Our inspection crews look at quay walls, dams and moorings from small boats, mostly with divers. We need a compact tethered underwater ROV that two people can launch by hand.

1. Volume is 40 a year. Works cost is at most €15,000 each without sonar, tether and surface unit, with at most €10,000 of dedicated tooling in all.
2. It works to 120 m in fresh and sea water with silt, 0 to 30 °C, IP68.
3. Our surface unit gives 300 V DC and up to 1,200 W at the vehicle. One 10 mm coaxial tether with a strength braid carries power, data and video. Crews may haul on it with 600 N.
4. It makes 1 m/s ahead, turns on the spot, rises and sinks, and can ease slowly sideways along a wall without turning.
5. Propulsion runs 1,000 hours before overhaul.
6. The pilot has a lit forward view that swings 40° up and down, and a second view aft to watch the tether.
7. It grips pipe and rope up to 50 mm and lifts 3 kg.
8. It carries our scanning sonar: 50 mm diameter, 80 mm high, two M4 threads 28 mm apart in its base, 12 V, RS-485. The sonar is guarded against a 100 N sideways knock.
9. It stows in a locker of 750 x 450 x 480 mm, weighs at most 28 kg, and stands on deck unaided. Each hand hold takes 240 N.
10. In fresh water it floats within 5 N of neutral, and it stays upright without power.
11. The maker is a small marine equipment firm with machining, woodworking, welding, sheet metal and printing. Foundries, moulders, laminators, electronics assemblers and finishers are within reach.

---

**What the brief fixes**

I size the pressure walls for 150 m, or 1.5 MPa, to keep a margin over 120 m. A frontal area of 0.40 x 0.376 m with a drag coefficient of 1 needs 0.5 x 1,025 x 0.15 x 1² = 77 N at 1 m/s. The other loads are 600 N on the tether, 240 N on each handle, 100 N on the sonar's guard and 29 N at the gripper. Tooling money is short, so nothing may need a mould.

**Where things go**

The float lies on top and the pressure hull at the bottom, so the vehicle rights itself. Two side plates carry everything and are also its feet. Two thrusters push along x at the stern. Two more stand amidships, canted 20° with their tops inboard.

| Choice | Taken | Rejected | Why it loses |
|---|---|---|---|
| Shaft sealing | magnets through a closed wall | rotating face seal | it rubs in silt at 1.5 MPa, and a worn seal floods the motor |
| Rise and sway | canted pair | upright pair plus a crosswise fifth | another motor, driver and socket, against the cost aim |
| Frame | polypropylene plates | welded aluminium tube | drilled to drain, it sinks and needs more float |
| Outer form | plates and foam block | moulded shell | its mould would take the tooling money |
| Electronics | one 110 mm hull | two smaller hulls | two more sealed caps and cables between them |

Canting costs 6% of the lift: 2 x 55 N x cos 20° = 103 N remains. The vertical units have heads and shafts 55 mm longer, which lift their ducts into a well in the float. Without that length the ducts would run into the stern thrusters' bodies.

**A thruster without a moving seal**

A geared brushless motor runs dry in a stainless cup. Six magnets on its shaft face six in a wet rotor, 3.8 mm apart through a 2.3 mm wall. I choose stainless because it conducts far less than aluminium, so eddy currents take less torque.

The wall thins to 1.5 mm at its centre, where the thrust bearings are recessed. There the stress is 0.49 x 1.5 MPa x (21/1.5)² = 144 MPa, about 0.7 of yield. This ignores the support from the spring inside.

The magnets pull each other with about 135 N, so a thrust bearing sits on each side of the wall: balls on the dry side, carbon on silicon carbide on the wet side. A 180 N wave spring keeps the ball bearing shut when a jammed propeller makes the coupling slip.

**What each drive must give**

| Drive | Needed | Available |
|---|---|---|
| Propeller | 55 N from a 142 mm duct at a standstill takes 51 W ideally | 0.7 N m at 1,600 rpm = 117 W; coupling slips near 1.4 N m |
| Camera tilt | 26 g at about 12 mm = 0.003 N m | servo, 0.1 N m rated |
| Gripper screw | 400 N on M6 at friction 0.15 = 0.25 N m | 0.3 N m at 260 rpm, so 13 mm in 3 s |

The gripper's rod pulls each jaw with 200 N at about 15 mm from its pivot, which gives 50 N at the tip, 60 mm out. The screw locks itself, so the grip holds without power.

**Taking the tether's pull**

The tether's moulded stop sits in a 30 mm fin between the stern ducts, at z = 180, the height of the stern thrust. Towing the tether therefore makes no pitch. The fin hangs from the stern deck on eight screws. At 600 N the foremost carry 600 x 84.5 x 82 / (2 x 11,344) = 183 N each. Pulled sideways, four carry 600 x 84.5 x 22.5 / (4 x 562.5) = 507 N each.

**Getting heat out of a sealed tube**

The 36 V converter sits on an aluminium bed, and the driver chips lie under two aluminium bridges. Four springs of 15 N push bed and bridges apart against the hull's bare bore. The sea does the cooling, with no fan.

**Materials and processes at 40 a year**

| Pieces | Material | Process | What it asks of the shape |
|---|---|---|---|
| Side plates, decks, crossbar, pod and lamp clamps, handles | PP, mostly 15 mm; bottom plate 20 | routed | flat outlines, radii inside, pilot holes in edges |
| Float | closed-cell foam | routed in two layers, painted | each layer has its own openings |
| Hull tube, caps | 6061-T6 | drawn tube; turned | round seal seats |
| Motor cups, rotor cans | 316 | turned, then milled | profiles open from both ends |
| Thruster heads, nose | acetal | turned | round forms |
| Shrouds, propellers, pod frames | PA12 | powder printed | free curves, no tooling |
| Jaws | 316 | laser cut | flat 2 mm plates |
| Equipment tray | 5052 | laser cut, bent | one thickness |

Printing costs more per shroud than moulding, but the tooling limit decides it.

**Bought parts**

Motors, servos, cameras, domes, converter, modem, connectors, seals and bearings are bought. One M10 x 1 thread serves every small socket and gland.

**Cables**

The tether socket is in the middle of the stern cap, with eleven sockets and a vent plug round it. Thruster plugs have three keys and the others one, so motor power cannot reach a camera. Cables for the bow run along the bottom plate; the port pod's and the sonar's climb the port side plate. A potted box on the crossbar splits the bow lamps' feed.

**Assembly and service**

Thrusters, pods, lamps and gripper are built and sealed first. The electronics are built on the stern cap and slide into the hull as one unit. Hull and gripper are clamped to the bottom plate, then one side plate, the cross members and the other side plate follow. The float goes on near the end, under the handles and four cap nuts. With the float off, a vertical thruster comes away with its side plate. To lift the hull out, the cross members come off as well.

**Check against the brief**

| Target | Verdict |
|---|---|
| Cost and tooling | not costed; four thrusters instead of five, routed sheet and printed nylon serve it; to be priced before release |
| 120 m, silt, 0 to 30 °C, IP68 | to be tested; the weakest wall works out at 0.7 of yield at 150 m; chip and converter temperatures aren't worked out |
| 300 V, 1,200 W | to be tested; a 1,080 W peak at 92% efficiency draws 1,174 W |
| 600 N on tether | to be tested, sideways too: screws in polypropylene |
| 1 m/s ahead | missed on paper: the pair gives about 110 N at a standstill, but at 1 m/s the same 51 W each drive a jet of 2.03 m/s and leave 4 x 51 / (1 + 2.03) = 67 N against 77 N. Before release the stern propellers need a coarser pitch, tested under way; it takes more current and may ask for a stronger motor |
| Turn, rise and sink | to be tested; stern pair turns it, 103 N of lift |
| Ease sideways | to be tested, and weak |
| 1,000 hours | to be tested; the dry thrust bearing is estimated at 2,000, the wet pads and bushes must prove theirs in silt |
| View 40° up and down, lit | to be tested; camera and pod lamp swing 50°, but the pod lamp has only 1.2 W and the stronger bow lamps stay fixed; looking down, the gripper hides part of the view; if it's too dark, the pod's LED board needs more power |
| View aft | to be tested; the camera sits 155 mm to one side of the tether |
| Grip 50 mm, lift 3 kg | to be tested |
| Sonar fit | met: 54 mm slot for the 50 mm head, two M4 screws 28 mm apart, 12 V, RS-485; but the guard hides part of its view |
| 100 N on guard | to be tested; posts are held in foam |
| Stowage | met: 667 x 400 x 425 mm in 750 x 450 x 480 |
| 28 kg | met by estimate: 23 kg, or 24.7 kg with its cables; to be weighed |
| Stands unaided | met: the side plates' feet span 394 x 394 mm, with the weight between them |
| 240 N a handle | to be tested; 22 MPa in the bar |
| Neutral and upright | to be tested; 24.8 litres against 24.7 kg, about 1 N; the buoyancy acts 55 mm above the weight; the foam's shrinkage at 120 m is still to be added |

**Weak spots still open**

- A full 3 kg load hangs 350 mm ahead. Its 10.3 N m works against a righting moment of 24.7 x 9.81 x 0.055 = 13.3 N m, so the bow drops by up to about 38°. The buyer has yet to say whether that will do; if not, such loads need a lift bag.
- Running the canted pair against each other also rolls the vehicle. A quarter of the thrust gives about 9 N sideways and some 14° of roll. If trials show that's too much, the crosswise fifth thruster must come back.
- Each guard post hides about 14° of the sonar's view, one stands dead ahead, and the ring covers 10 mm of the head's height all round. The ring must go above the head, and the front post off the bow.
- In sea water the vehicle is about 7 N light and needs extra ballast, about 0.8 kg of steel that isn't in the model yet.

design.py (build123d, millimetres) builds the pieces and their assembly, and ends with product, the parts list, where each made piece names the folder of its shop programs. Its other words: bodies: what moves as one, the first standing still; joins: how the copies of a body hold; joints: a tree, each at 0 in the pose drawn; stops: copies that meet at the end of a range; loops: pins that close a linkage; couples: gears, screws, belts and cables; cables: drawn only; order: each copy with the way it comes from, and how far; show: about six seconds of the product at work; along: threaded on before the wire is fixed; yearly: how many are made in a year; spec: the ratings, loads, sizes and flows of such a product; drives: what moves each axis; tools: tool points with their payload. Part 1 of 4:

FILE: design.py
"""Tethered inspection ROV: polypropylene frame, foam float, four magnetically coupled thrusters, two tilting dome pods and a grabber."""
import math

from build123d import *


# x points to the bow, y to port; the origin lies on the floor under the vertical thrusters.
SIDES = (-1, 1)  # starboard, port
UP, DOWN, FORE, AFT, PORT, STARBOARD = (0, 0, 1), (0, 0, -1), (1, 0, 0), (-1, 0, 0), (0, 1, 0), (0, -1, 0)
ON_FLOOR = (Align.CENTER, Align.CENTER, Align.MIN)
PITCH = {2: 0.4, 3: 0.5, 4: 0.7, 5: 0.8, 6: 1.0}
CLEAR = {2: 2.4, 3: 3.4, 4: 4.5, 5: 5.5, 6: 6.6}
SINK = {2: 4.5, 3: 6.8, 4: 9.1}  # countersinks for ISO 10642

# ---- Frame. Corners are (x, y) or (x, y, radius).
SHEET, INSIDE, EDGE_R = 15, 185, 3
OUTSIDE = INSIDE + SHEET
SCREW_D, SCREW_L, SCREW_HEAD, SCREW_CLEAR, PILOT_D, PILOT_L = 4.8, 32, 9.3, 5.0, 3.6, 20  # ISO 7050 ST4.8 x 32
SIDE_OUTLINE = [(-262, 376, 26), (-262, 256, 25), (-117, 256, 25), (-117, 144, 22), (-262, 112, 26), (-262, 52, 90), (-246, 0, 28), (-84, 0, 25), (-84, 136, 20),
                (0, 190, 20), (84, 136, 20), (84, 0, 25), (188, 0, 25), (265, 314, 100), (265, 376, 26)]
SIDE_WINDOWS = [[(-84, 256, 23), (-84, 175, 23), (41, 256, 23)],
                [(-41, 256, 24), (177, 115, 21), (192, 177, 16), (128, 177, 24), (128, 256, 25)],
                [(160, 256, 16), (160, 211, 16), (195, 211, 16), (195, 256, 16)],
                [(117, 113, 10), (117, 42, 20), (165, 42, 12), (173, 77, 12)],
                [(-117, 116, 25), (-198, 98, 20), (-198, 42, 30), (-117, 42, 20)]]
BOTTOM_Z, BOTTOM_T, BOTTOM_X = 10, 20, (-204, -174, -144, -114, 108, 138, 168)
FLOOR_Z = BOTTOM_Z + BOTTOM_T
BOTTOM_HALF = [(228, 22, 14), (202, 44, 14), (242, 102, 26), (182, INSIDE, 4), (93, INSIDE, 4), (72, 60, 58), (-72, 60, 58), (-100, INSIDE, 4),
               (-218, INSIDE, 4), (-218, 70, 30), (-262, 36, 20)]
DECK_Z, BOW_DECK_X, STERN_DECK_X = 264.5, (109, 139, 169), (-197, -167, -137, -107)
BOW_DECK_HALF = [(172, 130, 40), (203, INSIDE), (94, INSIDE)]
STERN_DECK_HALF = [(-94, INSIDE), (-211, INSIDE), (-211, 80, 15), (-190, 55, 15)]
CROSSBAR_Z, CROSSBAR_X = 185, (150, 171)
CROSSBAR_HALF = [(192, INSIDE), (138, INSIDE), (138, 165, 10), (157, 145, 10), (157, 36, 6), (121, 36, 4)]
FOOT_Z = (214, 227, 240)  # screws into the foot of a vertical thruster's shroud
WEIGHT_AT, WEIGHT_D, WEIGHT_T, WEIGHT_EDGE = [(108, 56), (-170, 113)], 40, 15, 2
LOOM_Y, LOOM_FOOT, LOOM_KNEE, LOOM_TOP = INSIDE - 6, (173, FLOOR_Z + 6), (213, 152), (198, 181)  # two cables rise side by side along the port plate
LOOM_LEGS = [(Vector(*a), Vector(*b) - Vector(*a), share) for a, b, share in ((LOOM_FOOT, LOOM_KNEE, 0.3), (LOOM_KNEE, LOOM_TOP, 0.47))]  # each has a tie so far along it
LOOM_AT = [tuple(start + run * share)[:2] for start, run, share in LOOM_LEGS]
FOOT_TIE, DECK_TIE = (LOOM_FOOT[0], 147), (150, 146)  # on the bottom plate and under the bow deck
BOW_RUN, STARBOARD_RUN, PORT_RUN, PEG_D, PEG_L = -155, -122, 98, 4.8, 6  # the cables' lanes on the bottom plate, and their ties' pegs
FLOOR_TIES = [(160, BOW_RUN), (-110, STARBOARD_RUN), (-110, PORT_RUN), (105, PORT_RUN)]
BOW_TIE, BOW_TIE_ANGLE, LAMP_TIE = (184, -147), 28, (163, 76)  # at the foot of the camera cable's loop; the crossbar's hole for a tie round the port lamp's cable
LAMP_TIE_X = LAMP_TIE[0] - 1.55

# ---- Float, handles and acoustic head
FLOAT_Z, SEAM_Z, FLOAT_TOP = DECK_Z + SHEET, 328, 374
FLOAT_HALF, FLOAT_STERN = INSIDE - 0.5, -250
LOWER_PROFILE = [(FLOAT_STERN, SEAM_Z), (FLOAT_STERN, FLOAT_Z, 8), (196, FLOAT_Z, 40), (257, 301, 20), (257, SEAM_Z)]
UPPER_PROFILE = [(FLOAT_STERN, SEAM_Z), (FLOAT_STERN, FLOAT_TOP, 8), (185, FLOAT_TOP, 60), (254, 330), (254, SEAM_Z)]
WELL_R, WELL_Y, WELL_EDGE, WELL_LEDGE, WELL_STEP = 81, 79, 12, 3, 15
NOTCH = [(FLOAT_STERN - 30, -62), (-196, -62, 15), (-196, 62, 15), (FLOAT_STERN - 30, 62)]
THROAT_HALF = [(196, 165, 15), (136, 165, 15), (136, 112, 12), (100, 112, 12), (100, 165, 15), (60, 165, 20), (35, 175, 40), (-35, 175, 40), (-60, 165, 20), (-100, 165, 15),
               (-100, 112, 12), (-128, 112, 15)]  # the lower layer's opening clears the canted ducts by 3, and its ends trim the vehicle
CHANNEL_W, CHANNEL_DEPTH, CHANNEL_R = 50, 14, 6
SONAR_X, SONAR_Z, SONAR_D, SONAR_SCREWS, SONAR_LEAD_X = 160, 337, 50, (-14, 14), 108
SONAR_SLOT = [(100, -27, 12), (SONAR_X + 27, -27, 26), (SONAR_X + 27, 27, 26), (100, 27, 12)]
STAND_D, SONAR_LEAD_D = 48, 16  # the head's stand, and the deck's hole for its plug
POST_D, POST_Z, GUARD_Z, GUARD_T, GUARD_D, GUARD_BORE, POST_R, GUARD_WASHER = 10, 336, 405, 10, 92, 66, 40, 1.2
POST_AT = [(POST_R, 0), (0, POST_R), (0, -POST_R)]
STUD_X, STUD_Y, STUD_L, STUD_BORE, STUD_WASHER = 119, 131, 135, 7, 1.6
NUT_ROOM = (20, 8)  # each stud is clamped in its deck between two nuts, and the upper one lies in the float's underside
PAD_D, PAD_T, PAD_EDGE = 70, 6, 3
HANDLE_Z, HANDLE_LEG = FLOAT_TOP + PAD_T, 99.5
HANDLE_HALF = [(75, 29, 8), (91, 18, 8), (91, 0), (108, 0), (108, 27, 8), (83, 45, 8)]
GRIP_L, GRIP_T, GRIP_R, GRIP_SCREWS = 144, 6, 4, (-40, 0, 40)

# ---- Thrusters. Profiles of turned pieces are (radius, z); z runs from the cap's end to the propeller.
STERN_AT, VERTICAL_AT, CANT = (-33, 97, 180), (0, 166, 68), 20
BODY_R, REACH = 26, 55  # the vertical units' head and shaft are longer by REACH
# The cap is pushed in without turning. A nylon cord, fed through a window under the lock tab into a groove in cap and cup, holds it
CORD_D, CORD_R, CORD_Z, CORD_GROOVE, CORD_WINDOW = 1.6, 23.45, 31.3, (30.4, 32.25), (2.5, 8)
CAP_END, CUP_START, CUP_END, WALL_DRY, WALL_WET = 46, 28, 141, 117.2, 119.5
CAP_OUT = [(24, 0), (BODY_R, 2), (BODY_R, CUP_START), (CORD_R, CUP_START), (CORD_R, CORD_GROOVE[0]), *[(22.6, z) for z in CORD_GROOVE], (CORD_R, CORD_GROOVE[1]), (CORD_R, 33.5),
           (22.95, 35), (22.95, 37), (21.4, 37), (21.4, 39.65), (22.95, 39.65), (22.95, CAP_END - 1), (22.4, CAP_END)]
CAP_IN, CAP_SEAL_Z = [(0, 5), (18.3, 5), (18.3, CAP_END - 0.5), (18.8, CAP_END)], 38.3
THRUST_D, THRUST_RECESS, THRUST_ROOM, THRUST_PAD = 12, 12.1, 12.8, (4, 3.3)  # one thrust bearing on each side of the wall; the wet pad's bore and thickness
WASHER_SEAT, SEAT_Z, SEAT_T = WALL_DRY + 0.5, WALL_WET - 0.3, 2  # the standing part of each lies in a recess of the wall
CUP_OUT = [(25.7, CUP_START), (BODY_R, CUP_START + 0.3), (BODY_R, CUP_END - 0.3), (25.7, CUP_END)]
CUP_DRY = [(23.8, CUP_START), (23.5, 28.8), (23.5, CORD_GROOVE[0]), *[(24.3, z) for z in CORD_GROOVE], (23.5, CORD_GROOVE[1]), (23.5, 34.5), (23, 36), (23, 46.5), (22, 48),
           (22, 100.5), (21, 100.5), (21, WALL_DRY), (THRUST_RECESS / 2, WALL_DRY), (THRUST_RECESS / 2, WASHER_SEAT), (0, WASHER_SEAT)]  # the seal passes the cord's groove untouched
CUP_WET = [(0, SEAT_Z), (THRUST_RECESS / 2, SEAT_Z), (THRUST_RECESS / 2, WALL_WET), (22, WALL_WET), (22, 129), (22.8, 129), (22.8, 131), (22.5, 131), (22.5, 140.5), (23, CUP_END)]
DRAIN_D, DRAIN_Z, DRAINS = 5, WALL_WET + 2.6, (0, 90, 270)  # at the wet floor; one is lowest in each thruster, and the rotor flings grit out through them
BODY_THREAD, CUP_THREAD, HEAD_THREAD = (45, 1), (CUP_END, 131), (132.5, 139)
GLAND_THREAD, GLAND_Z, GLAND_SEAT, GLAND_SPOT, GLAND_L = (10, 1), 13, 24.2, 17, 20
TAB_ANGLE, TAB_Z, TAB_END, TAB_W, TAB_T, TAB_SEAT, TAB_THREAD, TAB_HOLE = 95, 24, 35, 10, 2, 24.5, 3.8, 4.6  # the tab keys the cap to the cup
DOG_W, DOG_L, DOG_PLAY, SLEEVE_FLOAT = 9.8, 4, 0.1, 0.5  # two dogs key the motor's sleeve to the cap, and leave it free along the axis
DOG_Z = CAP_END + SLEEVE_FLOAT - DOG_L
WAVE_D, WAVE_BORE, WAVE_L, COLLAR_R = 43.6, 39.6, 5, 19.6  # a wave spring between cap and sleeve keeps the dry thrust bearing shut
SLEEVE_OUT = [(COLLAR_R - 0.3, DOG_Z), (COLLAR_R, DOG_Z + 0.3), (COLLAR_R, CAP_END + WAVE_L), (21.75, CAP_END + WAVE_L), (21.95, CAP_END + WAVE_L + 0.2), (21.95, 99.5), (21.45, 100)]
SLEEVE_IN = [(18.4, DOG_Z), (18.1, DOG_Z + 0.3), (18.1, 97), (8, 97), (8, 100)]
MOTOR_D, MOTOR_Z, MOTOR_FACE, MOTOR_END, MOTOR_BOLTS = 36, 17, 97, 111, 14
MAGNETS, MAGNET_D, MAGNET_T, MAGNET_R, POCKET_D, POCKET_DEPTH = 6, 12, 6, 13.4, 12.1, 2.5  # both halves of the coupling run 0.5 off the wall
DISC_R, DISC_T, DISC_SCREW_Z, BALL_RING_T, BALL_WASHER_T = 20.5, 12, 3.5, 3.2, 1.3  # the dry thrust bearing is an F6-12M
DISC_Z = WASHER_SEAT - BALL_WASHER_T - BALL_RING_T - DISC_T
DISC_OUT = [(8.5, 0), (9, 0.5), (9, 7), (DISC_R - 0.3, 7), (DISC_R, 7.3), (DISC_R, DISC_T - 0.3), (DISC_R - 0.3, DISC_T), (2.99, DISC_T), (2.99, 15.7), (2.7, 16)]  # its spigot carries the bearing
DISC_IN = [(4.3, 0), (4, 0.3), (4, MOTOR_END - DISC_Z), (0, MOTOR_END - DISC_Z)]  # the motor's shaft bears on the floor of the bore
# The wet rotor is a can of 316, closed toward the wall. Its magnets and their back iron go in from behind, and epoxy is poured over them
CAN_Z, CAN_END, CAN_R, CAN_HUB, CAN_WALL, CAN_SKIN, CAN_PIN_Z, CAN_PIN_HOLE = WALL_WET + 0.5, 137, 21.3, 7.2, 1, 0.5, 134.3, 3.1
IRON_D, IRON_BORE, IRON_T, RESIN_T, PAD_SOCKET = 39.2, 14.8, 3, 2, 1.8
IRON_Z, SHAFT_Z = CAN_Z + CAN_SKIN + MAGNET_T, SEAT_Z + SEAT_T + THRUST_PAD[1]
CAN_BACK = IRON_Z + IRON_T + RESIN_T
CAN_OUT = [(CAN_R - 0.3, CAN_Z), (CAN_R, CAN_Z + 0.3), (CAN_R, CAN_BACK - 0.2), (CAN_R - 0.2, CAN_BACK), (CAN_HUB, CAN_BACK), (CAN_HUB, CAN_END - 0.3), (CAN_HUB - 0.3, CAN_END)]
CAN_IN = [(THRUST_ROOM / 2, CAN_Z), (THRUST_ROOM / 2, SHAFT_Z - PAD_SOCKET), (THRUST_RECESS / 2, SHAFT_Z - PAD_SOCKET), (THRUST_RECESS / 2, SHAFT_Z), (4, SHAFT_Z), (4, CAN_END - 0.3),
          (4.3, CAN_END)]
HEAD_R, HEAD_END, BUSH_SEAT, FLUSH_R, FLUSH_D, FLUSH_Z = 25.7, 164, CAN_END + 1.6, 16, 5, 146  # the inner bush leaves 0.6 of end play
NECK_R, NECK_END, LIP_PLAY = 24, 145, 0.25  # a lip in each vertical shroud lies in this neck of the long head, and takes the thrust
BUSH_OUT, BUSH_IN = [(8, -1), (8, 0), (6.03, 0), (6.03, 8.5), (5.6, 9)], [(4.35, -1), (4.05, -0.7), (4.05, 8.7), (4.35, 9)]  # the bore closes by 0.06 in its seat
SHAFT_R, MOTOR_FLAT, PIN_Z = 3.96, 3.5, 168.5
PROP_Z, PROP_L, HUB_R, BLADES, PROP_PITCH = 166, 22, 12, 5, 80  # five blades
BLADE_ROWS = [(10, 15, 4), (22, 23, 3.6), (38, 32, 3.2), (53, 38, 2.8), (63, 34, 2.5), (68.5, 20, 2.2)]  # radius, chord, thickness
TIP_OUT, TIP_THREAD, TIP_WASHER = [(11, 0), (11, 7), (4, 21), (2.5, 22)], 14, 0.7
DOWEL_HOLE = 2.98  # for ISO 2338 3 m6
DUCT_R, DUCT_BORE, DUCT_L, DUCT_SEAM, STERN_LIP = 78, 71, 60, 25, 20  # the stern ducts reach further forward by STERN_LIP
CLAMP_L, CLAMP_R, CLAMP_SCREWS, LUG_X, LUG_HALF, STRUT_T, SLEEVE_SLIT = 48, 31, (11, 33), 36.5, 7, 4, 2
STERN_CLAMP_Z, STERN_DUCT_Z, VERTICAL_CLAMP_Z, HANGER_SCREWS = 72, 139, 122, (82, 110)
VERTICAL_FOOT, FOOT_T = [(INSIDE, 204), (INSIDE, 250), (163, 250), (160, 234), (137, 217), (149, 186)], 14  # (y, z) in the vehicle

# ---- Pressure hull; z runs along its axis
HULL_Z, HULL_R, HULL_AFT, HULL_FORE = FLOOR_Z + 55, 55, -100, 161
HULL_L, HULL_BORE, SEAT_R, SEAT_L, SEAT_RAMP = HULL_FORE - HULL_AFT, 50, 51, 26, 3.5
HULL_SEAT = [(SEAT_R + 1.2, 0), (SEAT_R + 0.8, 0.6), (SEAT_R + 0.8, 9), (SEAT_R, 11.2), (SEAT_R, SEAT_L), (HULL_BORE, SEAT_L + SEAT_RAMP)]  # the seals pass the screw holes untouched
HULL_IN = [*HULL_SEAT, *[(r, HULL_L - z) for r, z in reversed(HULL_SEAT)]]
LID_PILOT, LID_LAND, LID_GROOVE = SEAT_R + 0.75, SEAT_R - 0.05, SEAT_R - 2.4
LID_OUT = [(54, -8), (HULL_R, -7), (HULL_R, 0), (LID_PILOT, 0), (LID_PILOT, 8.3), (LID_LAND, 9.1), (LID_LAND, 11), (LID_GROOVE, 11), (LID_GROOVE, 15), (LID_LAND, 15), (LID_LAND, 18),
           (LID_GROOVE, 18), (LID_GROOVE, 22), (LID_LAND, 22), (LID_LAND, 24), (LID_LAND - 0.55, 25)]
LID_FACE, LID_FLOOR, LID_SEALS, LID_SCREW_Z, LID_THREAD, LID_SCREWS = -8, 10, (13, 20), 5.5, 8.1, range(15, 360, 60)
PRY_R, PRY_W = SEAT_R + 1.1, 2.5  # two slots between each cap's rim and the tube take screwdrivers
LID_IN = [(0, LID_FLOOR), (44, LID_FLOOR), (44, 24.5), (44.5, 25)]
PORT_R, TETHER_THREAD = 38.5, (12, 1)  # the tether's plug stands in the middle; 22 between it and the ring of plugs leaves room for a finger
GAUGE_AT, ANODE_AT, ANODE_THREAD, EARTH_AT = (0, 20), (0, -20), 10, (20, -13)
PORT_AT = [(PORT_R * math.cos(math.radians(a)), PORT_R * math.sin(math.radians(a))) for a in range(0, 360, 30)]  # (to port, up)
PORT_USES = ["sonar", "port vertical", "port stern", "vent", "starboard stern", "starboard vertical", "camera pod", "grabber", "stern camera", "bow lamps", "stern lamp", "lamp pod"]
NOSE_OUT = [(HULL_R, 0), (HULL_R, 22, 30), (34, 54, 22), (0, 62)]
NOSE_KEY_ANGLE, NOSE_KEY_R, NOSE_KEY_D, NOSE_KEY_Z = 115, 45, 6, 31  # two notches along the axis, for a face spanner
NOSE_SEAM_R, NOSE_SEAM = 48.3, (30.4, 31.5)  # the line round the nose at the notches' foot
NOSE_THREAD, BOW_THREAD = 17, 11  # depths for the M6 stud that carries the nose
ARCH_X, ARCH_T, ARCH_R, ARCH_BOLT, ARCH_FOOT, ARCH_GAP = (-84, 135), 20, 66, 73, 9, 0.5
TRAY_T, TRAY_HALF, TRAY_AFT, TRAY_FORE, EAR_Y, EAR_W, EAR_H, EAR_HOLE = 3, 43, HULL_AFT + LID_FLOOR, 146, 22, 12, 22, 15
EAR_SLOT, TRAY_EARTH, BED_EARTH = (6.8, 5.2), (-56, 24), (-68, 24)  # the tray rises and sinks on two shoulder screws
TRAY_CUT, TRAY_BEND, TRAY_SLOT_X, TRAY_SLOT, TRAY_WIDE, TRAY_STEP = -70, 3, 61, (8, 56), 49, 36
BOARD_T, STANDOFF_L = 1.6, 8
BOARD_Z = STANDOFF_L - TRAY_T / 2
DRIVER_SIZE, DRIVER_AT, DRIVER_HOLES = (60, 40), [(x, y) for x in (-37, 25) for y in (-21, 21)], [(x, y) for x in (-26, 26) for y in (-16, 16)]
DRIVER_PLUGS, DRIVER_CHIP = {"supply": (-16, 14), "motor": (-25, 0), "bus": (26, 0)}, (-4, -1)
CHIP, CHIP_PAD = (11, 16, 3.4), 0.75  # the pad of 1 mm, as squeezed
SPAN_X, SPAN_T, SPAN_R, SPAN_TOP, SPAN_LEG, SPAN_BOLT = [x + DRIVER_CHIP[0] for x, y in DRIVER_AT[::2]], 12, 49.5, 22, 41.6, 45  # heat bridges from the chips to the hull's wall
STEM_HALF, SHOE_HALF, SHOE_Z, SHOE_EDGE = 5, 22, 41, 0.6  # each bears on the top of the bore with a shoe
CONTROL_SIZE, CONTROL_X, CONTROL_HOLES = (76, 80), 104, [(x, y) for x in (-34, 34) for y in (-36, 36)]
CONTROL_PLUGS = {"supply": (-30, 0), "driver 1": (-32, -25), "driver 2": (-32, 25), "driver 3": (-32, -14), "driver 4": (-32, 14), "modem": (32, -10), "gauge": (32, 10), "leak": (32, -24),
                 "sonar": (-20, 33), "lamp pod": (0, 33), "stern lamp": (20, 33), "bow lamps": (-23, -33), "camera pod": (-8, -33), "grabber": (8, -33), "stern camera": (21, -33)}
BED_X, BED_L, BED_W, BED_R, BED_TOP, BED_EDGE, BED_POSTS = 8, 156, 64, HULL_BORE, -36.5, 1, [(x, y) for x in (-70, 70) for y in (-12, 12)]
PIN_D, PIN_L, PIN_SEAT, SPRING_D, SPRING_WIRE = 4, 40, 1.5, 6, 0.8  # springs spread bed and tray by 0.5 at most: with the bed in the bore, the shoes clear the seals' seat by 0.5
BRICK, BRICK_HOLES = (117, 61, 13), [(x, y) for x in (-53.35, 53.35) for y in (-25.4, 25.4)]  # full-brick outline
MODEM, MODEM_X, MODEM_HOLES = (60, 28, 14), 0, (-34, 34)
LEAK_Z = -42.5

# ---- The tether's post is a fin that hangs from the stern deck between the ducts, and takes the pull at the height of their thrust. Corners count from the anchor's middle
TETHER_D, TETHER_X, TETHER_Z, ANCHOR_D, TETHER_BLOCK, TETHER_BOLT, TETHER_CAP = 10, -260, STERN_AT[2], 16, 40, 13, 12
FIN_T, FIN_TOP, FIN_STEP, FIN_SCREWS = 30, DECK_Z - TETHER_Z, TETHER_BLOCK / 2 + 0.5, [(x, y) for x in (80, 104, 128, 152) for y in (-7.5, 7.5)]
FIN_OUTLINE = [(160, FIN_TOP), (160, 58, 8), (60, 26, 30), (TETHER_BLOCK / 2, 26, 8), *[(s * TETHER_BLOCK / 2, -TETHER_BLOCK / 2, 2) for s in (1, -1)], (-TETHER_BLOCK / 2, 36, 20), (70, FIN_TOP)]
CAP_BOLTS = [(0, s * TETHER_BOLT) for s in SIDES]

# ---- Dome pods; the origin is the dome's centre
POD_AT, POD_R, POD_FLOOR, POD_BACK, POD_BOLTS, POD_THREAD, POD_THREAD_Z = (203, 94, 135), 36, -47, -59, 14, (80, 1.5), (-17, -4.6)
POD_OUT = [(29, POD_BACK), (34, -57), (POD_R, -52), (POD_R, -17), (39, -17), (40, -16), (40, -5.6), (39, -4.6), (36, -4.6), (36, -3)]
POD_IN = [(5, POD_BACK), (5, POD_FLOOR), (32, POD_FLOOR), (32, -3.5), (32.5, -3)]
RING_OUT = [(43, -17), (43.5, -16.5), (43.5, -1), (40, 6), (39.5, 6.5)]
RING_IN = [(40.5, -17), (40, -16.5), (40, -2.15), (40.3, -2.15), (40.3, 1), (37.3, 1), (37.3, 6), (37.8, 6.5)]
DOME_R, DOME_WALL, DOME_FLANGE, TILT = 37, 3.5, (39, -3, 1), 50
POD_CLAMP_R, POD_NECK, POD_HANGERS, POD_LUG, POD_SCREW, SLIT = 47, 40, 28, (26, 53), 46.5, 3.2
POD_CLAMP_HALF = [(POD_NECK, CROSSBAR_Z - POD_AT[2]), (POD_NECK, 26, 6), (POD_CLAMP_R, 12, 30), (POD_CLAMP_R, -20, 30), (POD_LUG[0], -40, 3.5), (POD_LUG[0], -POD_LUG[1], 2)]
POD_CLAMP_X = POD_AT[0] + POD_THREAD_Z[0] - SHEET
SERVO_SCREWS, CRADLE_X, CRADLE_FRONT, CAMERA_SCREWS = [(-22, -8), (-22, 1)], 6, 10, [(-14, 14), (14, -14)]
HORN, HORN_OFF, HORN_PLAY = (8, 5.6), 1.2, 0.4  # the servo's horn, cut short
DISC_BOARD_D, DISC_LEAD, DISC_LEDS, DISC_SCREWS = 55, 6.5, [(x, y) for x in (-17, 0, 17) for y in (-10, 10)], [(x, y) for x in (-15, 15) for y in (-18, 18)]

# ---- Lamps; z runs from the back to the window
LAMP_R, LAMP_Y, BOW_LAMP, STERN_LAMP, LAMP_L, LAMP_PROUD = 26, 155, (217.5, 230.5), (-221, 74), 43, 12  # the clamp's (x, z)
LAMP_OUT = [(22, 0), (25, 1.5), (LAMP_R, 4), (LAMP_R, 7), (23.5, 7), (23.5, 9), (LAMP_R, 9), (LAMP_R, 12), (23.5, 12), (23.5, 14), (LAMP_R, 14), (LAMP_R, 42), (25, LAMP_L)]
LAMP_IN = [(5, 0), (5, 18), (18, 18), (18, 31), (19, 31), (19, 32), (21.05, 32), (21.05, 33.5), (22.6, 33.5), (22.6, 36.15), (21.05, 36.15), (21.05, 38), (22.25, 38), (22.25, 39.85),
           (21.05, 39.85), (21.05, 41.5), (22, LAMP_L)]  # groove for DIN 472-42
LAMP_FLOOR, WINDOW_Z, WINDOW_T, LAMP_BOARD_D, LAMP_BOLTS, LAMP_LED_R = 18, 32, 6, 35, 14.6, 6.8
FOIL_T, LAMP_BOARD_T, LAMP_THREAD = 0.2, 0.8, 6  # the LEDs' thin board lies on a thermal foil
LAMP_BOARD_Z = LAMP_FLOOR + FOIL_T
REFLECTOR = [(10.9, 20.6), (17.6, 31), (18.9, 31), (18.9, 31.8)], [(10.1, 20.6), (17.3, 31.8)]  # hangs by its flange, 1.6 above the board and 0.2 under the window
LAMP_CLAMP_R, LAMP_EAR, LAMP_SLIT, LAMP_SCREW, LAMP_HANGERS = 36, (-29, 39), -12, 32.5, 29.5
LAMP_CLAMP_OUTLINE = [(INSIDE - LAMP_Y, -LAMP_CLAMP_R), (INSIDE - LAMP_Y, LAMP_EAR[1]), (*LAMP_EAR, 2), (LAMP_EAR[0], 21, 4), (-LAMP_CLAMP_R, 12, 20),
                      (-LAMP_CLAMP_R, -LAMP_CLAMP_R, LAMP_CLAMP_R)]
BOX_AT, BOX_SIZE, BOX_ROOM, BOX_SCREWS, BOX_LID = (145, 0), (44, 68, 20), (34, 50, 17), [(x, y) for x in (-13, 13) for y in (-28, 28)], 3
BOX_ENTRY_D, BOX_ENTRY_Z, BOX_CORNER, BOX_FLOOR, LID_STEP_Y, LID_STEP = 6.2, 8, 12, BOX_SIZE[2] - BOX_ROOM[2], 16, 3
BOX_LEDGE, BOX_BASE = 1.5, 9  # its base stands out all round
SPLICE, SPLICE_X = (12, 20, 9), 5  # 15 of resin grips each cable's jacket, and 6 or more covers the terminal

# ---- Grabber; z of its turned pieces runs toward the bow from GRAB_X
GRAB_R, GRAB_X, GRAB_Y, GRAB_ROLL, GRAB_AFT, GRAB_FORE = 14, -4, -112, 36, 85, 292
GRAB_Z, GRAB_BORE, GRAB_SEAT, GRAB_SEAT_L, GRAB_SET = FLOOR_Z + GRAB_R, 12, 12.25, 17, (91, 286)
GRAB_CLAMP_X, GRAB_CLAMP_R, GRAB_BOLT, STRAP_X, STRAP_W, STRAP_T = 113, 20, 27, 208, 7.6, 1.6
BAND_X, BAND_W, WAIST = 16, 12.6, BOTTOM_HALF[5][1]
TUBE_SEAT = [(12.9, 0), (12.6, 0.8), (12.6, 9), (GRAB_SEAT, 10.5), (GRAB_SEAT, GRAB_SEAT_L), (GRAB_BORE, GRAB_SEAT_L + 0.5)]  # the seals pass the screw holes untouched
TUBE_IN = [*[(r, GRAB_AFT + z) for r, z in TUBE_SEAT], *[(r, GRAB_FORE - z) for r, z in reversed(TUBE_SEAT)]]
SPIGOT, SPIGOT_SEAL, SPIGOT_THREAD = [(12.55, 0), (12.55, 8.5), (12.2, 9.5), (12.2, 11.5), (11.05, 11.5), (11.05, 13.5), (12.2, 13.5)], 12.5, 4.3  # from the tube's end inward
END_OUT = [(13, 79), (GRAB_R, 80), (GRAB_R, GRAB_AFT), *[(r, GRAB_AFT + z) for r, z in SPIGOT], (12.2, 100), (11.7, 101)]
END_IN = [(5, 79), (5, 85.5), (5.5, 85.5), (5.5, 101)]
GUIDE_OUT = [(9.7, 266), (10.5, 266.8), (10.5, 273), (9.6, 273), (9.6, 275), (11.7, 275), (12.2, 276), *[(r, GRAB_FORE - z) for r, z in reversed(SPIGOT)],
             (20, 292), (21, 293), (21, 295.7), (20.7, 296), (9.6, 296), (9.6, 298), (10.5, 298), (10.5, 302.7), (9.7, 303.5)]
GUIDE_IN = [(4.3, 266), (4, 266.3), (4, 300.9), (5.6, 300.9), (5.6, 303.2), (5.9, 303.5)]
GRAB_THREAD, GRAB_MOTOR_Z, GRAB_BOLTS, BEARING_Z, BEARING_W, COUPLING_Z = (21, 1), (110, 172), 6, 192, 10, 180.3
WEB_Z, WEB_HOLE, BARREL_BORES, BUFFER = (206, 209), 7, (16, 16.5), (16, 9, 4)  # the drive nut ends each stroke on a buffer, on the barrel's web or the rod's guide
BARREL_OUT = [(11.5, 183), (11.8, 183.3), (11.8, 274.7), (11.5, 275)]
BARREL_IN = [(10.8, 183), (10.5, 183.3), (10.5, 190), (10.7, 190), (10.7, 191.85), (9.5, 191.85), (9.5, BEARING_Z + BEARING_W), (BARREL_BORES[0] / 2, BEARING_Z + BEARING_W),
             (BARREL_BORES[0] / 2, WEB_Z[0]), *[(WEB_HOLE / 2, z) for z in WEB_Z], (BARREL_BORES[1] / 2, WEB_Z[1]), (BARREL_BORES[1] / 2, 263.5), (10.7, 263.5), (10.7, 265.5),
             (10.5, 265.5), (10.5, 274.7), (10.8, 275)]
MOUNT_OUT = [(11.5, 172), (11.8, 172.3), (11.8, 182.8), (9.6, 182.8), (9.6, 184.3), (10.5, 184.3), (10.5, 188.8), (9.4, 189.9), (9.4, BEARING_Z)]
MOUNT_IN = [(3.5, 172), (3.5, 175), (8.25, 175), (8.25, BEARING_Z)]
SCREW_OUT = [(4.7, 177.5), (5, 177.8), (5, 191.7), (4.7, BEARING_Z), (3.5, BEARING_Z), (3.5, 199.2), (3.2, 199.5), (2.3, 199.5), (2.3, 201.5), (3, 201.5), (3, 235.7), (2.2, 236.5)]
SCREW_SOCKET, SCREW_THREAD = 11.5, (236.5, 201.5)
NUT_OUT, NUT_IN = [(6.7, 213), (7, 213.3), (7, 248.7), (6.7, 249)], [(3, 213), (3, 239), (3.25, 239), (3.25, 248.7), (3.55, 249)]
ROD_OUT = [(2.9, 239), (3.22, 239.4), (3.22, 249.5), (3.97, 251.5), (3.97, 318), (3.5, 319)]  # the pin's hole lies in a neck that the rod's seal doesn't touch
ROD_PIN_Z, ROD_SLIT, STROKE = 244, (2.2, 305), 13
HEAD_OUT = [(20.7, 296), (21, 296.3), (21, 325)]
HEAD_IN = [(10.8, 296), (10.5, 296.3), (10.5, 302.1), (10.7, 302.1), (10.7, 303.6), (4.2, 303.6), (4.2, 325)]
PIVOT_Z, PIVOT_Y, CHEEK, FORK, FORK_FLOOR, COLLAR_END, DRIVE_PIN = 319, 14, 9.6, 6.4, 308, 312, -4
HEAD_TIP, CHEEK_Y, CHEEK_R, CHEEK_BLEND = HEAD_OUT[-1][1], 20.2, 6, 3
JAW_PIVOT_D, JAW_T, JAW_GAP, JAW_SWING = 4.03, 2, 4.2, 49
JAW_TEETH = [(56, -10, 0.5), (50, -2.5, 14), (40, -2.5, 0.5), (35, 1.5, 4), (31, -1, 0.5), (23, 3.5, 10), (15, -0.5, 0.5), (9, 3.5, 4)]  # the tip hooks behind pipes to 60 across
JAW_OUTLINE = [(-6, 9, 6), (-6, 19, 5), (5, 26, 3), (37, 12, 6), (52, 1, 14), (58.5, -8.5, 1), *JAW_TEETH, (4, 4, 3), (0, -8.5, 4), (-10.5, -6, 4)]  # about the rod's axis and the pivots' line
JAW_SLOT = (15.5, 3.8, 3.2)  # from the pivot, between centres, wide; it lets the rod run 1 into either buffer
JAW_SPACER, PIVOT_SPACER = (5.5, 3.2, 2 * JAW_GAP), (6, 4.2, FORK - JAW_T / 2 - 0.15)  # outside, bore, length
JAW_EYE, JAW_SPACERS = (13, 11.5, 8), [(9.5, 20), (31, 9)]


# ---- Helpers
def facing(at, way, x=None):
    """The place at `at` whose z axis points along `way`."""
    return Plane(origin=at, z_dir=way, x_dir=x).location


def outline(corners):
    """The face inside corners (x, y) or (x, y, radius)."""
    spots, edges, ends = [Vector(*c[:2]) for c in corners], [], []
    for k, corner in enumerate(corners):
        here = spots[k]
        back, on = (spots[k - 1] - here).normalized(), (spots[(k + 1) % len(spots)] - here).normalized()
        if len(corner) == 2:
            ends.append((here, None, here))
            continue
        half = math.acos(back.dot(on)) / 2
        leg = corner[2] / math.tan(half)
        ends.append((here + back * leg, here + (back + on).normalized() * corner[2] * (1 / math.sin(half) - 1), here + on * leg))
    for (start, middle, end), after in zip(ends, ends[1:] + ends[:1]):
        if middle is not None:
            edges.append(Edge.make_three_point_arc(start, middle, end))
        if (after[0] - end).length > 1e-6:
            edges.append(Edge.make_line(end, after[0]))
    face = Face(Wire(edges))
    return face if face.normal_at().Z > 0 else -face


def across(half):
    """Corners on both sides of the x axis."""
    return [*half, *[(c[0], -c[1], *c[2:]) for c in reversed(half) if c[1]]]


def upright(half):
    """Corners on both sides of the y axis."""
    return [*half, *[(-c[0], *c[1:]) for c in reversed(half)]]


def section(outside, inside=None):
    """Half the section of a turned piece, from profiles that both rise in z."""
    inside = inside or [(0, z) for r, z, *_ in (outside[0], outside[-1]) if r]
    closed = [*outside, *([(0, outside[-1][1])] if outside[-1][0] and not inside[-1][0] and inside[-1][1] != outside[-1][1] else []), *reversed(inside)]
    if not inside[0][0] and inside[0][1] != outside[0][1]:
        closed.append((0, outside[0][1]))
    return Plane.XZ * outline(closed)


def slug(d, length, edge):
    """The profile of a cylinder with chamfered ends."""
    return [(d / 2 - edge, 0), (d / 2, edge), (d / 2, length - edge), (d / 2 - edge, length)]


def tapped(d, depth):
    """A blind thread with its core hole, at the current places."""
    Hole(d / 2, depth)
    Hole((d - PITCH[d]) / 2, depth + 3 * PITCH[d])


def sunk(d, head, depth):
    """A countersunk hole at the current places."""
    CounterSinkHole(d / 2, head / 2, depth, 90)


def radial(angle, r, z):
    """A place on a round piece that looks outward, with x along the piece's axis."""
    return Rot(0, 0, angle) * facing((r, 0, z), FORE, UP)


def ends(xs, thickness):
    """Places of the pilot holes in both ends of a cross member."""
    return [facing((x, side * INSIDE, thickness / 2), (0, side, 0)) for side in SIDES for x in xs]


def hexagon(flats):
    return outline([(flats / math.sqrt(3) * math.cos(math.radians(a)), flats / math.sqrt(3) * math.sin(math.radians(a))) for a in range(0, 360, 60)])


# ---- Frame
SIDE_SCREWS = {"bottom": [(x, BOTTOM_Z + BOTTOM_T / 2) for x in BOTTOM_X],
               "decks": [(x, DECK_Z + SHEET / 2) for x in STERN_DECK_X + BOW_DECK_X] + [(x, CROSSBAR_Z + SHEET / 2) for x in CROSSBAR_X],
               "thruster": [(0, z) for z in FOOT_Z],
               **{name: [(x, z + s * LAMP_HANGERS) for s in SIDES] for name, (x, z) in (("bow lamp", BOW_LAMP), ("stern lamp", STERN_LAMP))}}
SIDE_HOLES = [p for row in SIDE_SCREWS.values() for p in row]
ARCH_HOLES = [(x, s * ARCH_BOLT) for x in ARCH_X for s in SIDES]
GRAB_HOLES = [(GRAB_CLAMP_X, GRAB_Y + s * GRAB_BOLT) for s in SIDES]
FIN_HOLES = [(TETHER_X + x, y) for x, y in FIN_SCREWS]
STUD_AT = [(x * STUD_X, side * STUD_Y) for side in SIDES for x in SIDES]
HANGER_HOLES = [(STERN_AT[0] - z, side * STERN_AT[1]) for side in SIDES for z in HANGER_SCREWS]
POD_HOLES = [(POD_CLAMP_X + SHEET / 2, side * POD_AT[1] + s * POD_HANGERS) for side in SIDES for s in SIDES]
WEIGHT_OUT, POST_OUT, STAND_OUT = slug(WEIGHT_D, WEIGHT_T, WEIGHT_EDGE), slug(POST_D, GUARD_Z - POST_Z, 0.5), slug(STAND_D, SONAR_Z - FLOAT_Z, 1)
STRAP_AT, STRAP_SLOT = [(STRAP_X, GRAB_Y + s * (GRAB_R + STRAP_T / 2)) for s in SIDES], (STRAP_W + 5, 4.4)
BOX_ENTRIES = [*[facing((SPLICE_X, s * BOX_SIZE[1] / 2, BOX_ENTRY_Z), (0, s, 0)) for s in SIDES], facing((-BOX_SIZE[0] / 2, 0, BOX_ENTRY_Z), AFT)]
BOX_HOLES = [(BOX_AT[0] + x, BOX_AT[1] + y) for x, y in BOX_SCREWS]


def make_starboard_plate():
    with BuildPart() as plate:
        extrude(outline(SIDE_OUTLINE), SHEET)
        for window in SIDE_WINDOWS:
            extrude(outline(window), SHEET, mode=Mode.SUBTRACT)
        fillet(plate.edges().group_by(Axis.Z)[0] + plate.edges().group_by(Axis.Z)[-1], EDGE_R)
        with Locations(*[(x, y, SHEET) for x, y in SIDE_HOLES]):
            sunk(SCREW_CLEAR, SCREW_HEAD, SHEET)
        with Locations(*[(x, y, SHEET) for x, y in WEIGHT_AT]):
            sunk(CLEAR[4], SINK[4], SHEET)
    return plate.part


def make_port_plate():
    with BuildPart() as plate:
        add(make_starboard_plate())
        mirror(about=Plane.YZ, mode=Mode.REPLACE)
        with Locations(*[facing((-x, z, 0), DOWN) for x, z in LOOM_AT]):
            Hole(PEG_D / 2, PEG_L + 1)
    return plate.part


def make_bottom_plate():
    with BuildPart() as plate:
        extrude(outline(across(BOTTOM_HALF)), BOTTOM_T)
        fillet(plate.edges().group_by(Axis.Z)[-1], EDGE_R)
        with BuildSketch(), Locations(*STRAP_AT):
            SlotOverall(*STRAP_SLOT)
        extrude(amount=BOTTOM_T, mode=Mode.SUBTRACT)
        with Locations(*ARCH_HOLES, *GRAB_HOLES):
            Hole(2.5)
        with Locations(*[(x, y, BOTTOM_T) for x, y in (*FLOOR_TIES, FOOT_TIE, BOW_TIE)]):
            Hole(PEG_D / 2, PEG_L + 1)
        with Locations(*ends(BOTTOM_X, BOTTOM_T)):
            Hole(PILOT_D / 2, PILOT_L)
    return plate.part


def make_bow_deck():
    with BuildPart() as deck:
        extrude(outline(across(BOW_DECK_HALF)), SHEET)
        with Locations(*[(STUD_X, side * STUD_Y) for side in SIDES]):
            Hole(CLEAR[6] / 2)
        with Locations(*[(SONAR_X, y) for y in SONAR_SCREWS]):
            Hole(CLEAR[4] / 2)
        with Locations((SONAR_LEAD_X, 0)):
            Hole(SONAR_LEAD_D / 2)
        with Locations(facing((*DECK_TIE, 0), DOWN)):
            Hole(PEG_D / 2, PEG_L + 1)
        with Locations(*ends(BOW_DECK_X, SHEET)):
            Hole(PILOT_D / 2, PILOT_L)
    return deck.part


def make_stern_deck():
    with BuildPart() as deck:
        extrude(outline(across(STERN_DECK_HALF)), SHEET)
        with Locations(*[(-STUD_X, side * STUD_Y) for side in SIDES]):
            Hole(CLEAR[6] / 2)
        with Locations(*[(x, y, SHEET) for x, y in HANGER_HOLES + FIN_HOLES]):
            sunk(SCREW_CLEAR, SCREW_HEAD, SHEET)
        with Locations(*ends(STERN_DECK_X, SHEET)):
            Hole(PILOT_D / 2, PILOT_L)
    return deck.part


def make_crossbar():
    with BuildPart() as bar:
        extrude(outline(across(CROSSBAR_HALF)), SHEET)
        with Locations(*[(x, y, SHEET) for x, y in POD_HOLES]):
            sunk(SCREW_CLEAR, SCREW_HEAD, SHEET)
        with Locations(*BOX_HOLES):
            Hole(1.5)
        with Locations(LAMP_TIE):
            Hole(PEG_D / 2)
        with Locations(*ends(CROSSBAR_X, SHEET)):
            Hole(PILOT_D / 2, PILOT_L)
    return bar.part


def make_lamp_clamp():
    side, (ear, top) = INSIDE - LAMP_Y, LAMP_EAR
    with BuildPart() as clamp:
        with BuildSketch():
            add(outline(LAMP_CLAMP_OUTLINE))
            Circle(LAMP_R, mode=Mode.SUBTRACT)
            with Locations((LAMP_SLIT, top - 10)):
                Rectangle(SLIT, 24, mode=Mode.SUBTRACT)
        extrude(amount=SHEET)
        with Locations(*[facing((side, s * LAMP_HANGERS, SHEET / 2), FORE) for s in SIDES]):
            Hole(PILOT_D / 2, PILOT_L - 1)
        with Locations(facing((ear, LAMP_SCREW, SHEET / 2), AFT)):
            tapped(4, 32)
            Hole(CLEAR[4] / 2, LAMP_SLIT - ear)
    return clamp.part


def make_pod_clamp():
    lug, top = POD_LUG[0], POD_CLAMP_HALF[0][1]
    with BuildPart() as clamp:
        with BuildSketch():
            add(outline(upright(POD_CLAMP_HALF)))
            Circle(POD_R, mode=Mode.SUBTRACT)
            with Locations((0, -POD_SCREW)):
                Rectangle(SLIT, 26, mode=Mode.SUBTRACT)
        extrude(amount=SHEET)
        with Locations(*[facing((s * POD_HANGERS, top, SHEET / 2), PORT) for s in SIDES]):
            Hole(PILOT_D / 2, PILOT_L - 1)
        with Locations(facing((-lug, -POD_SCREW, SHEET / 2), AFT)):
            tapped(4, 42)
            Hole(CLEAR[4] / 2, lug)
    return clamp.part


def arch(inner, outer, bolt):
    """A strap that two screws draw down on a tube lying on the bottom plate."""
    sole, toe = ARCH_GAP - inner, bolt + 7
    with BuildPart() as strap:
        extrude(outline(upright([(inner, inner, inner), (inner, sole), (toe, sole), (toe, sole + ARCH_FOOT, 1), (outer, sole + ARCH_FOOT, 2.1), (outer, outer, outer)])), ARCH_T)
        with Locations(*[facing((s * bolt, sole, ARCH_T / 2), PORT) for s in SIDES]):
            Hole(CLEAR[5] / 2, ARCH_FOOT + 3)
    return strap.part


def make_hull_arch():
    return arch(HULL_R, ARCH_R, ARCH_BOLT)


def make_grabber_clamp():
    return arch(GRAB_R, GRAB_CLAMP_R, GRAB_BOLT)


def fin_pilots():
    return [facing((x, FIN_TOP, z), PORT) for x, z in FIN_SCREWS]


def make_tether_post():
    """Its foot is halved, and traps the tether's anchor between its flanges together with the cap."""
    with BuildPart() as fin:
        extrude(outline(FIN_OUTLINE), FIN_T / 2, both=True)
        with Locations((0, FIN_STEP)):
            Box(2 * TETHER_BLOCK, 2 * TETHER_BLOCK, FIN_T, align=(Align.CENTER, Align.MAX, Align.MIN), mode=Mode.SUBTRACT)
        with BuildSketch(Plane.YZ):
            Circle(ANCHOR_D / 2)
        extrude(amount=TETHER_BLOCK, both=True, mode=Mode.SUBTRACT)
        with Locations(*CAP_BOLTS):
            Hole(2.5)
        with Locations(*fin_pilots()):
            Hole(PILOT_D / 2, PILOT_L)
    return fin.part


TETHER_CAP_OUTLINE = upright([(TETHER_BLOCK / 2, 0), (TETHER_BLOCK / 2, -TETHER_CAP, 2)])
TETHER_CAP_HOLES = [facing((y, 0, TETHER_BLOCK / 2 + x), PORT) for x, y in CAP_BOLTS]


def make_tether_cap():
    with BuildPart() as cap:
        with BuildSketch():
            add(outline(TETHER_CAP_OUTLINE))
            Circle(ANCHOR_D / 2, mode=Mode.SUBTRACT)
        extrude(amount=TETHER_BLOCK)
        with Locations(*TETHER_CAP_HOLES):
            Hole(CLEAR[5] / 2, TETHER_CAP)
    return cap.part


def make_trim_weight():
    with BuildPart() as weight:
        revolve(section(WEIGHT_OUT))
        Hole(2)
    return weight.part


def make_junction_box():
    length, width, height = BOX_SIZE
    with BuildPart() as box:
        with BuildSketch():
            RectangleRounded(length, width, BOX_CORNER)
        extrude(amount=height)
        with BuildSketch():
            RectangleRounded(length + 2 * BOX_LEDGE, width + 2 * BOX_LEDGE, BOX_CORNER + BOX_LEDGE)
        extrude(amount=BOX_BASE)
        with BuildSketch(Plane.XY.offset(height)):
            RectangleRounded(*BOX_ROOM[:2], BOX_CORNER)  # for the lamps' terminal
        extrude(amount=-BOX_ROOM[2], mode=Mode.SUBTRACT)
        with Locations(*BOX_SCREWS):
            Hole(CLEAR[3] / 2)
        with Locations(*BOX_ENTRIES):
            Hole(BOX_ENTRY_D / 2, 12)
    return box.part


def make_junction_lid():
    with BuildPart() as lid:
        with BuildSketch():
            RectangleRounded(*BOX_SIZE[:2], BOX_CORNER)
            with Locations(*BOX_SCREWS):
                Circle(CLEAR[3] / 2, mode=Mode.SUBTRACT)
        extrude(amount=BOX_LID + LID_STEP)
        with Locations((0, LID_STEP_Y, BOX_LID)):  # its port end stands higher
            Box(*BOX_SIZE, align=(Align.CENTER, Align.MAX, Align.MIN), mode=Mode.SUBTRACT)
    return lid.part


# ---- Float and what stands on it
def well(r):
    return SlotCenterToCenter(2 * WELL_Y, 2 * r, rotation=90).face()


def float_layer(profile, openings):
    """A layer of the float with its openings, the stern notch and the studs' holes."""
    with BuildPart() as layer:
        extrude(Plane.XZ * outline(profile), FLOAT_HALF, both=True)
        with BuildSketch(Plane.XY.offset(FLOAT_Z)):
            add([*openings, outline(NOTCH)])
            with Locations(*STUD_AT):
                Circle(STUD_BORE / 2)
        extrude(amount=FLOAT_TOP - FLOAT_Z, mode=Mode.SUBTRACT)
    return layer.part


def make_lower_float():
    blank = float_layer(LOWER_PROFILE, [outline(across(THROAT_HALF))])
    with BuildPart() as layer:
        add(blank)
        with Locations(*[facing((x, y, FLOAT_Z), DOWN) for x, y in STUD_AT]):
            Hole(NUT_ROOM[0] / 2, NUT_ROOM[1])
    return layer.part


def make_upper_float():
    blank = float_layer(UPPER_PROFILE, [well(WELL_R), outline(SONAR_SLOT)])
    with BuildPart() as layer:
        add(blank)
        with BuildSketch(Plane.XY.offset(FLOAT_TOP)):
            add(well(WELL_R + WELL_LEDGE))
        extrude(amount=-WELL_STEP, mode=Mode.SUBTRACT)
        top = layer.faces().filter_by(Plane.XY).sort_by(Axis.Z)[-1]
        fillet(max(top.inner_wires(), key=lambda wire: wire.length).edges(), WELL_EDGE)
        floor = FLOAT_TOP - CHANNEL_DEPTH
        extrude(Plane.YZ * outline(upright([(CHANNEL_W / 2, FLOAT_TOP + 1), (CHANNEL_W / 2, floor, CHANNEL_R)])), -FLOAT_STERN, dir=AFT, mode=Mode.SUBTRACT)
        with Locations(*[(SONAR_X + x, y, FLOAT_TOP) for x, y in POST_AT]):
            Hole(POST_D / 2 + 0.1, FLOAT_TOP - POST_Z)
    return layer.part


def make_handle():
    with BuildPart() as handle:
        extrude(outline(upright(HANDLE_HALF)), SHEET)
        with Locations(*[facing((s * HANDLE_LEG, 0, SHEET / 2), STARBOARD) for s in SIDES]):
            Hole(PILOT_D / 2, SCREW_L - PAD_T + 2)
        with Locations(*[facing((x, HANDLE_HALF[0][1], SHEET / 2), STARBOARD) for x in GRIP_SCREWS]):
            Hole(1.1, 12)
    return handle.part


def make_grip():
    with BuildPart() as grip:
        with BuildSketch():
            RectangleRounded(GRIP_L, SHEET, 6)
        extrude(amount=GRIP_T)
        fillet(grip.edges().group_by(Axis.Z)[-1], GRIP_R)
        with Locations(*[(x, 0, GRIP_T) for x in GRIP_SCREWS]):
            sunk(3.1, 5.5, GRIP_T)
    return grip.part

def make_handle_pad():
    with BuildPart() as pad:
        Cylinder(PAD_D / 2, PAD_T, align=ON_FLOOR)
        chamfer(pad.edges().sort_by(Axis.Z)[-1], PAD_EDGE)
        Hole(CLEAR[6] / 2)
        with Locations(facing((HANDLE_LEG - STUD_X, 0, 0), DOWN)):
            sunk(SCREW_CLEAR, SCREW_HEAD, PAD_T)
    return pad.part


def make_guard_ring():
    with BuildPart() as ring:
        with BuildSketch():
            Circle(GUARD_D / 2)
            Circle(GUARD_BORE / 2, mode=Mode.SUBTRACT)
        extrude(amount=GUARD_T)
        with Locations(*POST_AT):
            Hole(CLEAR[5] / 2)
    return ring.part


def make_guard_post():
    with BuildPart() as post:
        revolve(section(POST_OUT))
        with Locations((0, 0, GUARD_Z - POST_Z)):
            tapped(5, 12)
    return post.part


def make_sonar_stand():
    with BuildPart() as stand:
        revolve(section(STAND_OUT))
        with Locations(*[(0, y) for y in SONAR_SCREWS]):
            Hole(2.5)
    return stand.part


# ---- Thruster
TAB_OUTLINE = [(TAB_Z - TAB_W / 2, -TAB_W / 2, TAB_W / 2), (TAB_END, -TAB_W / 2, 1.6), (TAB_END, TAB_W / 2, 1.6), (TAB_Z - TAB_W / 2, TAB_W / 2, TAB_W / 2)]


def tab_seat():
    """The floor of the pocket across cap and cup that the lock tab lies in."""
    return radial(TAB_ANGLE, TAB_SEAT, 0) * Face(outline(TAB_OUTLINE).outer_wire().offset_2d(0.15))


def make_thruster_cap():
    with BuildPart() as cap:
        revolve(section(CAP_OUT, CAP_IN))
        extrude(tab_seat(), 3, dir=Rot(0, 0, TAB_ANGLE).x_axis.direction, mode=Mode.SUBTRACT)
        with Locations(radial(0, GLAND_SEAT, GLAND_Z)):
            Cylinder(GLAND_SPOT / 2, 3, align=ON_FLOOR, mode=Mode.SUBTRACT)
            Hole(GLAND_THREAD[0] / 2, 8)
        with Locations(radial(TAB_ANGLE, TAB_SEAT, TAB_Z)):
            Hole(1.5, TAB_THREAD)
            Hole(1.25, TAB_HOLE)
        with Locations((0, 0, CAP_END - DOG_L)):
            Box(2 * BODY_R, DOG_W + 2 * DOG_PLAY, DOG_L, align=ON_FLOOR, mode=Mode.SUBTRACT)
    return cap.part


def make_motor_cup():
    with BuildPart() as cup:
        revolve(Plane.XZ * outline([*CUP_OUT, *reversed(CUP_WET), *reversed(CUP_DRY)]))
        extrude(tab_seat(), 3, dir=Rot(0, 0, TAB_ANGLE).x_axis.direction, mode=Mode.SUBTRACT)
        with BuildSketch(Plane(radial(TAB_ANGLE, TAB_SEAT, CORD_Z))):
            SlotOverall(*CORD_WINDOW[::-1], rotation=90)
        extrude(amount=-2, mode=Mode.SUBTRACT)
        with Locations(*[radial(a, BODY_R, DRAIN_Z) for a in DRAINS]):
            Hole(DRAIN_D / 2, 5)
    return cup.part


def make_lock_tab():
    with BuildPart() as tab:
        extrude(outline(TAB_OUTLINE), TAB_T)
        with Locations((TAB_Z, 0)):
            Hole(CLEAR[3] / 2)
    return tab.part


MOTOR_HOLES = [(MOTOR_BOLTS, 0), (0, MOTOR_BOLTS), (-MOTOR_BOLTS, 0), (0, -MOTOR_BOLTS)]
MAGNET_AT = [(MAGNET_R * math.cos(2 * math.pi * k / MAGNETS), MAGNET_R * math.sin(2 * math.pi * k / MAGNETS)) for k in range(MAGNETS)]


def make_motor_sleeve():
    with BuildPart() as sleeve:
        revolve(section(SLEEVE_OUT, SLEEVE_IN))
        with Locations(*[(x, y, SLEEVE_OUT[-1][1]) for x, y in MOTOR_HOLES]):
            sunk(CLEAR[3], SINK[3], 4)
        with Locations(*[(0, s * (DOG_W + BODY_R) / 2, DOG_Z) for s in SIDES]):
            Box(2 * BODY_R, BODY_R, DOG_L, align=ON_FLOOR, mode=Mode.SUBTRACT)
    return sleeve.part


def make_magnet_disc():
    with BuildPart() as disc:
        revolve(section(DISC_OUT, DISC_IN))
        with Locations(*[(x, y, DISC_T) for x, y in MAGNET_AT]):
            Hole(POCKET_D / 2, POCKET_DEPTH)
        with Locations(radial(0, 9, DISC_SCREW_Z)):
            Hole(2, 7)
    return disc.part


def make_magnet_cage():
    with BuildPart() as cage:
        with BuildSketch():
            Circle(DISC_R)
            Circle(THRUST_ROOM / 2, mode=Mode.SUBTRACT)
            with Locations(*MAGNET_AT):
                Circle(MAGNET_D / 2 + 0.1, mode=Mode.SUBTRACT)
        extrude(amount=MAGNET_T - POCKET_DEPTH - 0.2)
    return cage.part


def make_rotor_can():
    with BuildPart() as can:
        revolve(section(CAN_OUT, CAN_IN))
        with BuildSketch(Plane.XY.offset(IRON_Z)):
            Circle(CAN_R - CAN_WALL)
            Circle(CAN_HUB, mode=Mode.SUBTRACT)
        extrude(amount=CAN_BACK - IRON_Z, mode=Mode.SUBTRACT)
        with Locations(*[(x, y, IRON_Z) for x, y in MAGNET_AT]):
            Hole(POCKET_D / 2, MAGNET_T)
        with Locations(radial(0, 0, CAN_PIN_Z)):
            Hole(CAN_PIN_HOLE / 2, CAN_HUB + 1)
    return can.part


def make_back_iron():
    with BuildPart() as ring:
        Cylinder(IRON_D / 2, IRON_T, align=ON_FLOOR)
        Hole(IRON_BORE / 2)
    return ring.part


def head_profiles(reach):
    start, end = HEAD_THREAD[0], HEAD_END + reach
    r, shoulder, neck = (BODY_R, NECK_END, [(NECK_R, CUP_END), (NECK_R, NECK_END)]) if reach else (HEAD_R, CUP_END, [])
    return ([(21.7, start), (22.5, start + 0.8), (22.5, 139), (21.6, 139), (21.6, CUP_END), *neck, (r - 0.3, shoulder), (r, shoulder + 0.3), (r, 152 + reach / 2), (HUB_R, end)],
            [(11, start), (11, BUSH_SEAT), (6.3, BUSH_SEAT), (6, BUSH_SEAT + 0.3), (6, end - 0.3), (6.3, end)])


def flush_holes(reach):
    """Places and depths of the holes that let water to the wet rotor and the bushes."""
    z = FLUSH_Z + reach / 2
    return [hole for a in (0, 180) for hole in ((Rot(0, 0, a) * facing((FLUSH_R, 0, HEAD_THREAD[0]), DOWN), z - HEAD_THREAD[0]), (radial(a, BODY_R, z), BODY_R - FLUSH_R + 3))]


def thruster_head(reach):
    with BuildPart() as head:
        revolve(section(*head_profiles(reach)))
        for place, depth in flush_holes(reach):
            with Locations(place):
                Cylinder(FLUSH_D / 2, depth, align=(Align.CENTER, Align.CENTER, Align.MAX), mode=Mode.SUBTRACT)
    return head.part


def make_short_head():
    return thruster_head(0)


def make_long_head():
    return thruster_head(REACH)


def make_shaft_bush():
    with BuildPart() as bush:
        revolve(section(BUSH_OUT, BUSH_IN))
    return bush.part


def shaft_thread(reach):
    return PROP_Z + PROP_L + reach + 13, PROP_Z + PROP_L + reach


def shaft_profile(reach, r=SHAFT_R):
    tip, neck = shaft_thread(reach)
    return [(3.5, SHAFT_Z), (r, SHAFT_Z + 0.5), (r, neck - 2.5), (3.5, neck - 2), (2.3, neck - 2), (2.3, neck), (3, neck), (3, tip - 0.8), (2.2, tip)]


def propeller_shaft(reach):
    with BuildPart() as shaft:
        revolve(section(shaft_profile(reach)))
        with Locations(radial(0, 0, CAN_PIN_Z), radial(0, 0, PIN_Z + reach)):
            Hole(DOWEL_HOLE / 2, 5)
    return shaft.part


def make_short_shaft():
    return propeller_shaft(0)


def make_long_shaft():
    return propeller_shaft(REACH)


def make_right_propeller():
    blade = []
    for r, chord, thickness in BLADE_ROWS:
        slope = math.atan(PROP_PITCH / (2 * math.pi * r))
        with BuildSketch(Plane((r, 0, PROP_L / 2), (0, math.cos(slope), math.sin(slope)), FORE)) as row:
            Ellipse(chord / 2, thickness / 2)
        blade.append(row.sketch.face())
    with BuildPart() as propeller:
        Cylinder(HUB_R, PROP_L, align=ON_FLOOR)
        with PolarLocations(0, BLADES):
            add(Solid.make_loft([face.outer_wire() for face in blade]))
        Hole(4.1)
        Box(19, 3.2, PIN_Z - PROP_Z + 1.5, align=ON_FLOOR, mode=Mode.SUBTRACT)  # takes the drive pin
    return propeller.part


def make_left_propeller():
    with BuildPart() as propeller:
        add(make_right_propeller())
        mirror(about=Plane.XZ, mode=Mode.REPLACE)
    return propeller.part


def make_propeller_tip():
    with BuildPart() as tip:
        revolve(section(TIP_OUT))
        with Locations(facing((0, 0, 0), DOWN)):
            tapped(6, TIP_THREAD)
    return tip.part
